Our validation laboratories record the temperature inside glass media bottles while an autoclave cycle runs.
We need a screw cap for these bottles with a sealed port that holds thermocouple wires and keeps their tips at a set depth.

1. Volume is 2,000 a year. Works cost should be 30 euros or less, including a share of tooling.
2. It fits GL 45 necks to DIN 168: thread 44.7 mm across, 4 mm pitch, mouth bore 30 mm. Closed and cold, it holds a pressure difference of 1 bar. Turned back half a turn, as we steam, it vents.
3. It takes one to three wires, 0.8 to 1.5 mm over the insulation, sizes mixed. Places never used stay tight without loose plugs.
4. Each secured wire resists a 5 N pull. Released, it slides for adjustment. Securing must not twist it.
5. Tips sit anywhere from 60 to 210 mm below the neck's rim. The lab sets this once for each bottle size, without a workshop. Whatever guides the wires bears a 20 N pull.
6. Liquid stands up to 35 mm below the rim. With the bottle upright, a small leak at the wires must pass gas, not liquid.
7. It is steamed assembled at 121 °C for 15 minutes, and washed with detergent, water and 70% ethanol. No glue, brass or plain steel may meet the contents. The port must not work loose within 200 cycles.
8. Staff overtighten things. The wire fastening and its hold in the cap survive 1.5 N m.
9. Autoclave shelves leave 40 mm above the neck's rim, wires aside, even with everything slackened.
10. Every piece comes apart for cleaning with ordinary hand tools, and lab staff can renew whatever wears.
11. The maker is a small turning and moulding shop. It can afford only single-cavity tools, and assembles by hand.

---

**What steam and spanners ask of a bottle cap**

The cap has two seals to make, one on the glass and one round the wires. Steam at 121 °C softens polypropylene, the cheap choice for a moulded cap, so the clamp load that fixes the port should not pass through plastic. The pressure loads are modest: 1 bar over the 30 mm mouth gives 0.1 × 707 = 71 N. The harshest mechanical load is 1.5 N m on the wire fastening. On an 11 mm thread that is about 1.5 / (0.2 × 0.0111) = 680 N of axial force, so the fastening needs a solid stop.

**One gland for three wires**

Three small glands would let each wire be set alone, but they need three sets of turned pieces and three seals into the cap, which works against the 30 euro aim. A pierced rubber disc is cheaper. It grips only by its own stretch, though, so it cannot both hold 5 N and let the wire slide.

I choose one compression gland: a silicone cone with three holes in a steel body, squeezed by a nut. The holes are 1.7 mm, which passes a 1.5 mm wire freely, on a 2.7 mm circle. A 0.3 mm skin closes each hole until a needle pricks it for a wire, so an unused place needs no plug.

A separate follower sits between nut and cone. The nut rubs on the follower, not on the rubber. Nothing keys the follower, so only its friction on the cone keeps it from turning and twisting the wires. Its cupped end also turns the rubber inward.

The nut's thread is 7/16-20 UNF, with 1.27 mm pitch. Two turns move the follower 2.54 mm and sweep 22.8 mm² × 2.54 = 58 mm³. The gaps round three 0.8 mm wires hold 3 × 1.77 mm² × 6 mm = 32 mm³, so there is travel in hand for the thinnest wires. I expect those to hold 5 N after about 1.6 turns, an estimate still to be tested.

After two turns the follower's flange lands on the body. From there a careless spanner loads steel: 680 N on the body's 17.9 mm² end face is 38 MPa.

**Fixing steel in polypropylene that creeps**

The cheap route is a stock cap, drilled, with the gland clamped through its roof. The plastic would creep in steam and the clamp would go slack. So I mould a cap with a hub 20 mm across and 9.5 mm long. The body's 12 mm shank passes through it and ends 9.75 mm below the body's bearing face. A washer and a thin M10 x 1 nut lock on that steel shoulder, leaving 0.25 mm between washer and hub. The hub grows about 9.5 × 0.00013 × 100 = 0.12 mm in steam, so at nominal sizes it stays unclamped.

A free body would spin, so a hexagon 14 mm across flats and 5 mm long sits in a pocket in the hub. At 1.5 N m, with pressure rising toward the corners, the plastic sees about 12 MPa, which cold polypropylene bears, as it yields at about 30 MPa. Hot, it is much weaker.

A 12 x 1.5 silicone O-ring seals shank to hub. The 1.15 mm gap squeezes it by 23%, whatever the back nut does.

The hub hangs inside the bottle's mouth. Standing on top of the roof, it would add 7.5 mm to a height of 34.9 mm and break the 40 mm limit.

**Sealing on the glass, and letting go in half a turn**

A loose liner would be one more piece to clean and lose. Instead the cap carries a moulded conical lip, 20 degrees to the axis, that wedges into the 30 mm bore. At first touch its tip reaches 0.8 mm below the rim. Half a turn back lifts it 2 mm, so it clears the rim by up to 1.2 mm, less the thread's axial play and the lip's spring.

**Setting the depth with a knife**

A steel guide tube would be stiffer, but the lab would need a length for each bottle or a workshop to cut one. PTFE tube of 6 mm outside and 3.8 mm bore can be cut with a knife and stands steam. Three 1.5 mm wires need a bore of 2.155 × 1.5 = 3.2 mm. The tube is supplied 240 mm long, ending 235.6 mm below the rim, and is trimmed to suit.

It screws into the body with an M6 x 0.75 thread, engaged over 9.3 mm. A 20 N pull on the 8.9 mm² at its thread root is 2.2 MPa. A 1.2 mm cross hole opens the bore 17.6 mm below the rim. This is above the liquid, so a small leak draws gas from the headspace.

**Making 2,000 a year with single-cavity tools**

- The cap is injection moulded in polypropylene on an unscrewing core. The cavity side forms the hexagon pocket and the core side the O-ring seat, so the hub has no undercut. The gate is a diaphragm across the hub, drilled out afterwards. The letters of the warning on top are engraved in the cavity, so they add no work to each cap.
- Body, nut and follower are turned in 316L, which needs no tool of its own. The body takes two set-ups, with its hexagon milled between them. The nut starts as hexagon bar, so its flats cost nothing.
- The cone is compression moulded in silicone. Pins from both sides leave the skins between their ends, and the parting line is at the shoulder, so flash stays off the sealing taper.
- The tube is cut from extruded stock, threaded and cross-drilled.
- The washer (ISO 7089 M10), back nut (thin, M10 x 1) and O-ring are bought.

**Putting it together**

The body drops into the cap from above, hexagon in pocket. From below follow the O-ring, washer and back nut, tightened with a 16 mm socket. The guide tube screws in by hand until its end meets the port's floor. The cone, follower and nut then go in from above, with the nut left finger tight.

**Check against the brief**

1. Cost: not costed. The single gland, bought fixings, stock hexagon and tube, and a lip moulded into the cap all serve it.
2. Neck fit: met, with a 45.3 x 4 mm cap thread. Holding 1 bar and venting at half a turn: to be tested.
3. Three wires of 0.8 to 1.5 mm: all pass the 1.7 mm holes; sealing round mixed sizes is to be tested. Places never used are closed by skins; their tightness is to be tested.
4. Grip of 5 N and free sliding: to be tested. Freedom from twisting rests on the follower's friction, also to be confirmed; if it turns, it needs a key to the body.
5. Depth of 60 to 210 mm: met by trimming. The 20 N pull gives 2.2 MPa; its hold when hot is to be tested.
6. Gas, not liquid: the vent is 17 mm above the highest liquid; to be tested with a leaking gland.
7. Materials: met, with only polypropylene, PTFE, silicone and 316 or 316L stainless steel. Staying tight for 200 cycles: to be tested, though the port's fixing clamps no plastic.
8. Overtightening to 1.5 N m: about 12 MPa in the pocket by calculation, borne cold; to be tested. The limit for a cap still hot has to be worked out.
9. Height: met. It is 30.4 mm closed, and 34.9 mm with the cap half a turn and the nut two turns loose. With the nut on its last thread and the body's play taken up, it is about 38.4 mm.
10. Dismantling: met, with a spanner and a socket. The cone, O-ring and tube can each be renewed; a worn lip takes a new cap.
11. Maker's limits: met, with two single-cavity tools and hand assembly.

Some weak spots remain. Loosening the cap is the only pressure relief, as on ordinary bottle caps, and the 2 mm roof is not meant to hold pressure when hot. A bottle steamed with its cap shut by mistake could burst or scald someone, so the cap's top says LOOSEN HALF A TURN TO STEAM. The letters are moulded 0.4 mm proud, since washing could take off ink. They can still be overlooked, so this hazard stays open: the cap needs a relief that works when shut, or the buyer must say whether a warning is enough, and that answer isn't in yet. A pricked hole left empty may close only near the nut's full travel, so the cone may need renewing. The body keeps a little play in the cap. The tube can keep a slight bow from its coil, and the tips rise 2 mm when the cap is loosened to vent. The buyer has still to say what error in depth is allowed.

design.py (build123d, millimetres) builds the pieces and their assembly, and ends with product, the parts list, where each made piece names the folder of its shop programs. Its other words: bodies: what moves as one, the first standing still; joints: a tree, each at 0 in the pose drawn; stops: copies that meet at the end of a range; followers: pushed along until they touch; order: each copy with the way it comes from, and how far; show: about six seconds of the product at work; comes_out: pulls right out; bends: pressed aside as the other moves; yearly: how many are made in a year; spec: the ratings, loads, sizes and flows of such a product.

FILE: design.py
"""GL 45 screw cap with a compression gland and a guide tube for three thermocouple wires."""
from math import atan, ceil, cos, degrees, radians, sin, tan

from build123d import *


# Cap; z = 0 is its mouth
CAP_H = 25
RIM_D, RIM_H, RIM_R = 54, 5.5, 0.5
SKIRT_D, SHOULDER_R = 51.6, 2
DRAFT = 1.5
FLUTES, FLUTE_R, FLUTE_DEPTH = 40, 3, 0.6
DISH_D, DISH_FLOOR_D, DISH_DEPTH, DISH_R = 30, 23, 0.8, 6
GL45_D, GL45_PITCH = 45.3, 4  # GL 45 cap thread, DIN 168
MOUTH_D, MOUTH_H, GL45_START = 48, 3, 4.5  # lead-in for the bottle neck
ROOF, ROOF_R = 2, 0.5
NECK_BORE, NECK_Z, NECK_LEAD = 30, 20.6, 2  # seated GL 45 neck: bore, rim, plain length under the rim
LIP_Z, LIP_TIP, LIP_ANGLE = 19.8, 0.7, 20  # conical lip: seals in the neck's bore, vents half a turn back
HUB_D, HUB_H, HUB_BORE = 20, 9.5, 12.2
POCKET_AF, POCKET_DEPTH, POCKET_DRAFT = 14.2, 5.2, 0.5  # takes the body's hexagon
RING_SEAT_D, RING_SEAT_L = 14.3, 3  # squeezes the O-ring by 23% at the hub's wet end
SEAT_LEAD, SHANK_LEAD, LEAD_ANGLE = 1.2, 0.5, 20  # lead-ins for the O-ring
WARNING = "LOOSEN HALF A TURN TO STEAM"
LETTER_SIZE, LETTER_H, LETTER_R = 5, 0.4, 19.5  # raised on the flat ring round the dish

# Gland body; z = 0 is the face that bears on the cap
BASE_D, BASE_H = 20, 2
CONE_TOP_D, CONE_TOP = 11.5, 12.5
THREAD_D, PITCH = 11.11, 1.27  # 7/16-20 UNF
ROOT_D, RELIEF_L = 9.4, 2.5  # relief below the thread
CHAMBER_D, SEAT_ANGLE = 7.8, 45
FUNNEL_L = 1.2  # gathers the wires from their holes into the throat
KEY_AF, KEY_D, KEY_L = 14, 15.8, 5  # hexagon that leads the nut's torque into the cap
SHANK_D, RING_CORD = 12, 1.5  # carries the O-ring 12 x 1.5
HUB_PLAY = 0.25  # the shank stands past the hub, so that the back nut locks on steel alone
SPIGOT_D, SPIGOT_PITCH, SPIGOT_END = 10, 1, -17.5  # M10 x 1
SOCKET_D, SOCKET_L = 6.1, 5.5  # plain mouth that steadies the tube below its thread
PORT_DRILL, TAP_ROOM = 5.25, 1.2  # tapped port for the tube
EDGE, FINE_EDGE, THREAD_EDGE = 0.3, 0.15, 0.65

# Nut; z = 0 is its open end
GLAND_H = 26
NUT_AF, NUT_H, NUT_HOLE = 14, 12.7, 6.2
CROWN_D, CROWN_H, NUT_CHAMFER = 13.8, 2.6, 35
NUT_ROOF, NUT_RELIEF_D, NUT_RELIEF_L = 2, 11.3, 2.5  # the body's thread runs on into the relief
NUT_MOUTH_D, NUT_MOUTH_ANGLE = 13, 30  # passes over the top of the body's cone

# Follower; z = 0 is the end that presses the seal
FLANGE_D, FLANGE_T = 9.5, 0.8
SLEEVE_L, SLEEVE_BORE, SLEEVE_PLAY = 3.5, 5.5, 0.1
CUP_D, CUP_ANGLE = 7.2, 25  # the cupped end turns the rubber in toward the wires
TURNS = 2

# Seal cone, relaxed under the finger-tight nut; z = 0 is its shoulder
NOSE_D, NOSE_RECESS = 5.4, 0.8
SEAL_L, SEAL_BAND = 6, 4.8
WIRES, WIRE_HOLE, WIRE_PCD = 3, 1.7, 2.7
ENTRY_D, ENTRY_ANGLE = 2.1, 40  # lead-in of each hole
SKIN_Z, SKIN_T = -0.5, 0.3  # a skin shuts each hole until it is pricked for a wire

# Securing disc (washer ISO 7089 M10) and back nut (ISO 4035 M10 x 1), locked on the shank's shoulder
DISC_D, DISC_BORE, DISC_T = 20, 10.5, 2
BACK_NUT_AF, BACK_NUT_H = 16, 5

# Guide tube, sold long and trimmed by the user to suit the bottle; z = 0 is its upper end
TUBE_D, TUBE_BORE, TUBE_L = 6, 3.8, 240
TUBE_PITCH, TUBE_THREAD_END = 0.75, -14  # M6 x 0.75
PILOT_D, PILOT_L = 5, 3  # butts on the port's floor
VENT_D, VENT_Z = 1.2, -22  # opens the bore to the headspace, so that pressure lifts no liquid

# Sizes that follow
SLOPE = tan(radians(DRAFT))
LEAD_SLOPE = tan(radians(LEAD_ANGLE))
CUP_SLOPE = tan(radians(CUP_ANGLE))
TOP_D = SKIRT_D - 2 * SLOPE * (CAP_H - RIM_H)
CEILING = CAP_H - ROOF
BODY_Z = CAP_H - DISH_DEPTH
HUB_Z = BODY_Z - HUB_H
SHANK_END = -HUB_H - HUB_PLAY
DISC_Z = BODY_Z + SHANK_END - DISC_T
NUT_Z = CAP_H + GLAND_H - NUT_H
NUT_DEPTH = NUT_H - NUT_ROOF
NUT_MOUTH_L = (NUT_MOUTH_D - THREAD_D) / 2 / tan(radians(NUT_MOUTH_ANGLE))
NUT_THREAD_TO = NUT_DEPTH - NUT_RELIEF_L
FOLLOWER_L = SLEEVE_L + FLANGE_T
SEAL_Z = NUT_Z + NUT_DEPTH - FOLLOWER_L
NOSE_L = FOLLOWER_L + NUT_ROOF - NOSE_RECESS
SQUEEZE = TURNS * PITCH
BODY_TOP = SEAL_Z + SLEEVE_L - SQUEEZE - BODY_Z
THREAD_FROM = CONE_TOP + RELIEF_L
THREAD_DEPTH = (THREAD_D - ROOT_D) / 2
SEAT_TOP = SEAL_Z - SEAL_BAND - BODY_Z
FUNNEL_D = WIRE_PCD + WIRE_HOLE
SEAT_BOTTOM = SEAT_TOP - (CHAMBER_D - FUNNEL_D) / 2 / tan(radians(SEAT_ANGLE))
SEAL_TIP_D = CHAMBER_D - 2 * (SEAL_L - SEAL_BAND) * tan(radians(SEAT_ANGLE))
SHANK_END_D = SHANK_D - 2 * SHANK_LEAD * LEAD_SLOPE
SPIGOT_THREAD_TO = SHANK_END - 1.5 * SPIGOT_PITCH
PORT_TOP = DISH_DEPTH
SOCKET_TOP = SPIGOT_END + SOCKET_L
TUBE_THREAD_FROM = -PILOT_L - (TUBE_D - PILOT_D) / 2
SLEEVE_D = CHAMBER_D - SLEEVE_PLAY
CUP_DEPTH = (CUP_D - SLEEVE_BORE) / 2 * CUP_SLOPE
CORNER_D = NUT_AF / cos(radians(30))
CORNER_H = (CORNER_D - CROWN_D) / 2 * tan(radians(NUT_CHAMFER))


def thread(male, d, pitch, start, end):
    """A thread along a piece's axis."""
    return {"male": male, "d": d, "pitch": pitch, "from": [0, 0, start], "to": [0, 0, end]}


def corners(sketch, *points):
    """The vertices of a sketch that lie at the given points."""
    return [sketch.vertices().sort_by_distance(point)[0] for point in points]


def make_cap():
    dish = [(DISH_FLOOR_D / 2, BODY_Z), (DISH_D / 2, CAP_H)]
    shoulder = (TOP_D / 2, CAP_H)
    rim_edge = (RIM_D / 2 - SLOPE * RIM_H, RIM_H)
    roof_corner = (GL45_D / 2, CEILING)
    hub_root = (HUB_D / 2 + SLOPE * (HUB_H - ROOF), BODY_Z - ROOF)
    lip_tip, lip_root = [(NECK_BORE / 2 + (z - NECK_Z) * tan(radians(LIP_ANGLE)), z) for z in (LIP_Z, CEILING)]
    lip_bore = lip_tip[0] - LIP_TIP
    lip_back = (lip_bore - SLOPE * (CEILING - LIP_Z), CEILING - EDGE)
    seat_floor = HUB_Z + RING_SEAT_L
    with BuildPart() as cap:
        with BuildSketch(Plane.XZ) as section:
            Polygon(
                # mouth, rim, skirt and dished top
                (MOUTH_D / 2, 0), (RIM_D / 2, 0), rim_edge, (SKIRT_D / 2, RIM_H), shoulder, *reversed(dish),
                # hub and O-ring seat
                (HUB_BORE / 2, BODY_Z), (HUB_BORE / 2, seat_floor), (RING_SEAT_D / 2, seat_floor),
                (RING_SEAT_D / 2, HUB_Z + SEAT_LEAD), (RING_SEAT_D / 2 + SEAT_LEAD * LEAD_SLOPE, HUB_Z),
                (HUB_D / 2, HUB_Z), hub_root,
                # ceiling and sealing lip
                (DISH_FLOOR_D / 2, BODY_Z - ROOF), lip_back, (lip_bore, LIP_Z), lip_tip, lip_root,
                # thread and lead-in
                roof_corner, (GL45_D / 2, GL45_START), (MOUTH_D / 2 - SLOPE * MOUTH_H, MOUTH_H),
                align=None)
            fillet(corners(section, shoulder), SHOULDER_R)
            fillet(corners(section, rim_edge), RIM_R)
            fillet(corners(section, *dish), DISH_R)
            fillet(corners(section, roof_corner, hub_root, lip_back, lip_root), ROOF_R)
            fillet(corners(section, (RING_SEAT_D / 2, seat_floor)), EDGE)
        revolve(axis=Axis.Z)
        # hexagon pocket
        with BuildSketch(Plane.XY.offset(BODY_Z)) as pocket:
            RegularPolygon(POCKET_AF / 2, 6, major_radius=False)
            fillet(pocket.vertices(), ROOF_R)
        extrude(amount=-POCKET_DEPTH, taper=POCKET_DRAFT, mode=Mode.SUBTRACT)
        pocket_floor = cap.faces().sort_by_distance((POCKET_AF / 2, 0, BODY_Z - POCKET_DEPTH))[0]
        fillet(pocket_floor.outer_wire().edges(), EDGE)
        # grip flutes, which lean with the skirt's draft
        with BuildSketch(Plane.XY.offset(RIM_H)):
            with Locations((SKIRT_D / 2 - FLUTE_DEPTH + FLUTE_R, 0)):
                Circle(FLUTE_R)
        flute = extrude(amount=CAP_H, dir=(-SLOPE, 0, 1), mode=Mode.PRIVATE)
        with PolarLocations(0, FLUTES, start_angle=180 / FLUTES):
            add(flute, mode=Mode.SUBTRACT)
        # raised warning, which runs clockwise round the top
        circle = Edge.make_circle(LETTER_R, Plane(origin=(0, 0, 0), x_dir=(0, -1, 0), z_dir=(0, 0, -1)))
        with BuildSketch(Plane.XY.offset(CAP_H)):
            Text(WARNING, LETTER_SIZE, font_style=FontStyle.BOLD, path=circle, position_on_path=0.5)
        extrude(amount=LETTER_H)
    return cap.part


def make_gland_body():
    spigot_end, socket_mouth = (SPIGOT_D / 2, SPIGOT_END), (SOCKET_D / 2, SPIGOT_END)
    chamber_mouth = (CHAMBER_D / 2, BODY_TOP)
    with BuildPart() as body:
        with BuildSketch(Plane.XZ) as section:
            Polygon(
                # spigot, shank and key
                spigot_end, (SPIGOT_D / 2, SHANK_END), (SHANK_END_D / 2, SHANK_END),
                (SHANK_D / 2, SHANK_END + SHANK_LEAD), (SHANK_D / 2, -KEY_L), (KEY_D / 2, -KEY_L), (KEY_D / 2, 0),
                # conical base
                (BASE_D / 2, 0), (BASE_D / 2, BASE_H), (CONE_TOP_D / 2, CONE_TOP),
                # relief and thread
                (ROOT_D / 2, CONE_TOP), (ROOT_D / 2, THREAD_FROM), (THREAD_D / 2, THREAD_FROM),
                (THREAD_D / 2, BODY_TOP - THREAD_DEPTH), (ROOT_D / 2, BODY_TOP),
                # seal chamber, seat, funnel and throat
                chamber_mouth, (CHAMBER_D / 2, SEAT_TOP), (FUNNEL_D / 2, SEAT_BOTTOM),
                (TUBE_BORE / 2, SEAT_BOTTOM - FUNNEL_L), (TUBE_BORE / 2, PORT_TOP),
                # port for the tube
                (PORT_DRILL / 2, PORT_TOP), (PORT_DRILL / 2, PORT_TOP - TAP_ROOM), (TUBE_D / 2, PORT_TOP - TAP_ROOM),
                (TUBE_D / 2, SOCKET_TOP), (SOCKET_D / 2, SOCKET_TOP), socket_mouth,
                align=None)
            chamfer(corners(section, spigot_end), THREAD_EDGE)
            chamfer(corners(section, socket_mouth, (KEY_D / 2, -KEY_L)), EDGE)
            chamfer(corners(section, chamber_mouth), FINE_EDGE)
        revolve(axis=Axis.Z)
        # flats of the key
        with BuildSketch():
            Circle(BASE_D / 2)
            RegularPolygon(KEY_AF / 2, 6, major_radius=False, mode=Mode.SUBTRACT)
        extrude(amount=-KEY_L, mode=Mode.SUBTRACT)
    return body.part


def make_nut():
    with BuildPart() as nut:
        with BuildSketch():
            RegularPolygon(CORNER_D / 2, 6)
        extrude(amount=NUT_H)
        # round crown, and chamfers on the hexagon's corners
        with BuildSketch(Plane.XZ):
            Polygon((CROWN_D / 2, 0), (CORNER_D / 2, 0), (CORNER_D / 2, CORNER_H), align=None)
            Polygon((CROWN_D / 2, NUT_H - CROWN_H), (CORNER_D / 2, NUT_H - CROWN_H - CORNER_H),
                    (CORNER_D / 2, NUT_H), (CROWN_D / 2, NUT_H), align=None)
        revolve(axis=Axis.Z, mode=Mode.SUBTRACT)
        # mouth, thread, relief and wire entry
        with BuildSketch(Plane.XZ):
            Polygon((0, 0), (NUT_MOUTH_D / 2, 0), (THREAD_D / 2, NUT_MOUTH_L), (THREAD_D / 2, NUT_THREAD_TO),
                    (NUT_RELIEF_D / 2, NUT_THREAD_TO), (NUT_RELIEF_D / 2, NUT_DEPTH), (0, NUT_DEPTH), align=None)
        revolve(axis=Axis.Z, mode=Mode.SUBTRACT)
        Hole(NUT_HOLE / 2)
        chamfer(nut.faces().sort_by(Axis.Z)[-1].edges(), EDGE)
    return nut.part


def make_follower():
    with BuildPart() as follower:
        with BuildSketch(Plane.XZ):
            Polygon((SLEEVE_BORE / 2, CUP_DEPTH), (CUP_D / 2, 0), (SLEEVE_D / 2, 0), (SLEEVE_D / 2, SLEEVE_L),
                    (FLANGE_D / 2, SLEEVE_L), (FLANGE_D / 2, FOLLOWER_L), (SLEEVE_BORE / 2, FOLLOWER_L), align=None)
        revolve(axis=Axis.Z)
    return follower.part


def make_seal_cone():
    nose_root = (NOSE_D / 2, (CUP_D - NOSE_D) / 2 * CUP_SLOPE)
    with BuildPart() as seal:
        with BuildSketch(Plane.XZ):
            Polygon((0, -SEAL_L), (SEAL_TIP_D / 2, -SEAL_L), (CHAMBER_D / 2, -SEAL_BAND), (CHAMBER_D / 2, 0),
                    (CUP_D / 2, 0), nose_root, (NOSE_D / 2, NOSE_L), (0, NOSE_L), align=None)
        revolve(axis=Axis.Z)
        # wire holes and their skins
        with Locations((0, 0, NOSE_L)), PolarLocations(WIRE_PCD / 2, WIRES):
            CounterSinkHole(WIRE_HOLE / 2, ENTRY_D / 2, counter_sink_angle=ENTRY_ANGLE)
        with Locations((0, 0, SKIN_Z)):
            Cylinder(NOSE_D / 2, SKIN_T)
    return seal.part


def make_securing_disc():
    with BuildPart() as disc:
        with BuildSketch():
            Circle(DISC_D / 2)
        extrude(amount=DISC_T)
        Hole(DISC_BORE / 2)
    return disc.part


def make_back_nut():
    with BuildPart() as nut:
        with BuildSketch():
            RegularPolygon(BACK_NUT_AF / 2, 6, major_radius=False)
        extrude(amount=BACK_NUT_H)
        Hole(SPIGOT_D / 2)
    return nut.part


def make_o_ring():
    with BuildPart() as ring:
        Torus((SHANK_D + RING_CORD) / 2, RING_CORD / 2)
    return ring.part


def make_guide_tube():
    mouth = (TUBE_BORE / 2, 0)
    with BuildPart() as tube:
        with BuildSketch(Plane.XZ) as section:
            Polygon(mouth, (TUBE_BORE / 2, -TUBE_L), (TUBE_D / 2, -TUBE_L), (TUBE_D / 2, TUBE_THREAD_FROM),
                    (PILOT_D / 2, -PILOT_L), (PILOT_D / 2, 0), align=None)
            chamfer(corners(section, mouth), FINE_EDGE)
        revolve(axis=Axis.Z)
        with Locations(Location((0, 0, VENT_Z), (0, 90, 0))):
            Hole(VENT_D / 2)
    return tube.part


TILT = degrees(atan((RIM_D / 2 - SLOPE * RIM_H - TOP_D / 2) / (CAP_H - RIM_H - SHOULDER_R / 2)))
MOUTH_HEIGHT = (RIM_D / 2 - SLOPE * RIM_H) * cos(radians(TILT)) + (RIM_H - RIM_R / 2) * sin(radians(TILT))
POSE = Pos(0, 0, MOUTH_HEIGHT) * Rot(90 + TILT, 0, 0)
NUT_TURN = 22
OUT = Plane(POSE).z_dir


def at(z, x=0):
    """A point of the product, z from the cap's mouth along its axis and x to the side."""
    return list((POSE * Pos(x, 0, z)).position)


if __name__ == "__main__":
    assembly = Compound(children=[
        POSE * make_cap(),  # Cap-1
        POSE * Pos(0, 0, BODY_Z) * make_gland_body(),  # Gland body-1
        POSE * Pos(0, 0, HUB_Z + RING_SEAT_L - RING_CORD / 2) * make_o_ring(),  # O-ring-1
        POSE * Pos(0, 0, DISC_Z) * make_securing_disc(),  # Securing disc-1
        POSE * Pos(0, 0, DISC_Z - BACK_NUT_H) * make_back_nut(),  # Back nut-1
        POSE * Pos(0, 0, BODY_Z + PORT_TOP) * make_guide_tube(),  # Guide tube-1
        POSE * Pos(0, 0, SEAL_Z) * make_seal_cone(),  # Seal cone-1
        POSE * Pos(0, 0, SEAL_Z) * make_follower(),  # Follower-1
        POSE * Pos(0, 0, NUT_Z) * Rot(0, 0, NUT_TURN) * make_nut(),  # Nut-1
    ])

STEEL = "stainless steel 316L"
BAR = 1  # shut and cold; in steam the cap is left half a turn loose
GL45_THREAD = thread(False, GL45_D, GL45_PITCH, GL45_START, NECK_Z)
CAP_ON = round(360 * (NECK_Z - NECK_LEAD - GL45_START) / GL45_PITCH)
NUT_OFF = -360 * ceil((BODY_Z + BODY_TOP - NUT_Z - NUT_MOUTH_L) / PITCH)
NUT_TIGHT = 540
NUT_GRIP = at(NUT_Z + (NUT_H - CROWN_H) / 2, NUT_AF / 2)
CAP_GRIP = at((RIM_H + CAP_H) / 2, TOP_D / 2)
NUT_ACT = {"joint": "nut", "grip": "Nut-1", "at": NUT_GRIP, "hold": "Cap-1", "source": "worked"}
GLAND_PAIRS = [["Nut-1", "Gland body-1"], ["Nut-1", "Follower-1"], ["Follower-1", "Seal cone-1"]]
WIRE_ACT = {"at": at(SEAL_Z + NOSE_L, WIRE_PCD / 2), "hold": "Cap-1", "source": "estimated"}
CAP_ACT = {"mate": "GL45 neck", "grip": "Cap-1", "at": CAP_GRIP, "source": "usual for bottle caps"}

product = {
    "name": "GL 45 screw cap with thermocouple holder",
    "yearly": 2000,
    "pieces": {
        "Cap": {"folder": "cap", "material": "PP", "finish": "#0a28e6 plastic", "threads": [GL45_THREAD]},
        "Gland body": {"folder": "gland_body", "material": STEEL, "finish": "stainless steel", "threads": [
            thread(True, THREAD_D, PITCH, THREAD_FROM, BODY_TOP),
            thread(True, SPIGOT_D, SPIGOT_PITCH, SPIGOT_END, SPIGOT_THREAD_TO),
            thread(False, TUBE_D, TUBE_PITCH, SOCKET_TOP, PORT_TOP - TAP_ROOM)]},
        "Nut": {"folder": "nut", "material": STEEL, "finish": "stainless steel",
                "threads": [thread(False, THREAD_D, PITCH, NUT_MOUTH_L, NUT_THREAD_TO)]},
        "Follower": {"folder": "follower", "material": STEEL, "finish": "stainless steel"},
        "Seal cone": {"folder": "seal_cone", "material": "silicone", "finish": "#8c1230 rubber"},
        "Guide tube": {"folder": "guide_tube", "material": "PTFE", "finish": "#e8eaec plastic",  # translucent
                       "threads": [thread(True, TUBE_D, TUBE_PITCH, TUBE_THREAD_FROM, TUBE_THREAD_END)]},
        "Securing disc": {"bought": "ISO7089 M10", "material": "stainless steel 316", "finish": "stainless steel"},
        "Back nut": {"bought": "ISO4035 M10x1", "material": "stainless steel 316", "finish": "stainless steel"},
        "O-ring": {"bought": f"ORING {SHANK_D}x{RING_CORD}", "material": "silicone", "finish": "#8c1230 rubber"},
    },
    "bodies": {"cap": ["Cap-1"], "nut": ["Nut-1"], "follower": ["Follower-1"]},
    "joints": [
        {"name": "nut", "type": "screw", "on": "cap", "moves": "nut", "at": at(NUT_Z), "axis": list(-OUT),
         "pitch": PITCH, "range": [NUT_OFF, 360 * TURNS], "comes_out": True},
        {"name": "squeeze", "type": "slide", "on": "cap", "moves": "follower", "at": at(SEAL_Z), "axis": list(-OUT),
         "range": [0, SQUEEZE]},  # it can also turn, and lifts out with the cone once the nut is off
    ],
    "followers": [{"joint": "squeeze", "between": ["Follower-1", "Nut-1"], "toward": -1}],
    "stops": [{"joint": "squeeze", "at": SQUEEZE, "between": ["Follower-1", "Gland body-1"]}],
    "bends": [["Seal cone-1", "Follower-1"]],
    "order": [
        {"put": ["Cap-1"]},
        {"put": ["Gland body-1"], "from": list(OUT), "travel": 25},
        {"put": ["O-ring-1"], "from": list(-OUT), "travel": 30},
        {"put": ["Securing disc-1"], "from": list(-OUT), "travel": 30},
        {"put": ["Back nut-1"], "from": list(-OUT), "travel": 30},
        {"put": ["Guide tube-1"], "from": list(-OUT), "travel": 35},
        {"put": ["Seal cone-1"], "from": list(OUT), "travel": 20},
        {"put": ["Follower-1"], "from": list(OUT), "travel": 20},
        {"put": ["Nut-1"], "from": list(OUT), "travel": 25},
    ],
    "show": [
        {"move": {"nut": -720}, "seconds": 2},
        {"move": {"nut": NUT_TIGHT}, "seconds": 3},
        {"move": {"nut": 0}, "seconds": 1},
    ],
    "spec": {
        "grams": 75,
        "mates": [["Cap-1", "GL45 cap"]],
        "wetted": ["Guide tube-1", "Cap-1", "Gland body-1", "Securing disc-1", "Back nut-1", "Seal cone-1", "O-ring-1"],
        "meets": ["water", "ethanol", "autoclave"],
        "range_c": [-40, 140],
        "bar": BAR,
        "loads": [
            {"on": "Guide tube-1", "newtons": 20, "way": list(-OUT), "at": at(CAP_H - TUBE_L)},
            {"joint": "nut", "newton_metres": 1.5},
            {"in": "Cap-1", "bar": BAR},
        ],
        "acts": [
            {"act": "trim the tube", "mate": "knife", "at": at(CAP_H - 0.8 * TUBE_L, TUBE_D / 2), "hold": "Guide tube-1",
             "by": ["Guide tube-1"], "curve": [[0, 0], [1, 30], [5, 30], [TUBE_D, 0]], "source": "estimated"},
            {"act": "slacken the nut", **NUT_ACT, "from": 0, "to": -360, "by": GLAND_PAIRS[:1],
             "curve": [[0, 5], [-360, 5]]},
            {"act": "prick a skin", "mate": "needle 18G", **WIRE_ACT, "by": ["Seal cone-1"],
             "curve": [[0, 0], [6, 0], [7, 1.5], [8, 0.5], [10, 0.5]]},
            {"act": "feed a wire", "mate": "rod 1.2", **WIRE_ACT, "by": ["Seal cone-1", "Guide tube-1"],
             "curve": [[0, 0], [6, 0], [7, 1], [10, 0.5], [270, 1]]},
            {"act": "fitting nut", **NUT_ACT, "from": -360, "to": NUT_TIGHT, "by": GLAND_PAIRS,
             "curve": [[-360, 5], [0, 5], [180, 75], [360, 210], [NUT_TIGHT, 420]]},
            {"act": "screw cap", **CAP_ACT, "by": ["Cap-1"], "curve": [[0, 20], [CAP_ON - 60, 40], [CAP_ON, 1500]]},
            {"act": "unscrew cap", **CAP_ACT, "by": ["Cap-1"], "curve": [[0, 750], [60, 40], [CAP_ON, 20]]},
            {"act": "lift", "grip": "Cap-1", "at": CAP_GRIP, "curve": [[0, 0.75], [250, 0.75]], "source": "worked"},
            {"act": "release the wires", **NUT_ACT, "from": NUT_TIGHT, "to": 0, "by": GLAND_PAIRS,
             "curve": [[NUT_TIGHT, 340], [360, 170], [180, 60], [0, 5]]},
            {"act": "unscrew the nut to renew the cone", **NUT_ACT, "from": 0, "to": NUT_OFF, "by": GLAND_PAIRS[:1],
             "curve": [[0, 5], [NUT_OFF, 5]]},
        ],
    },
}
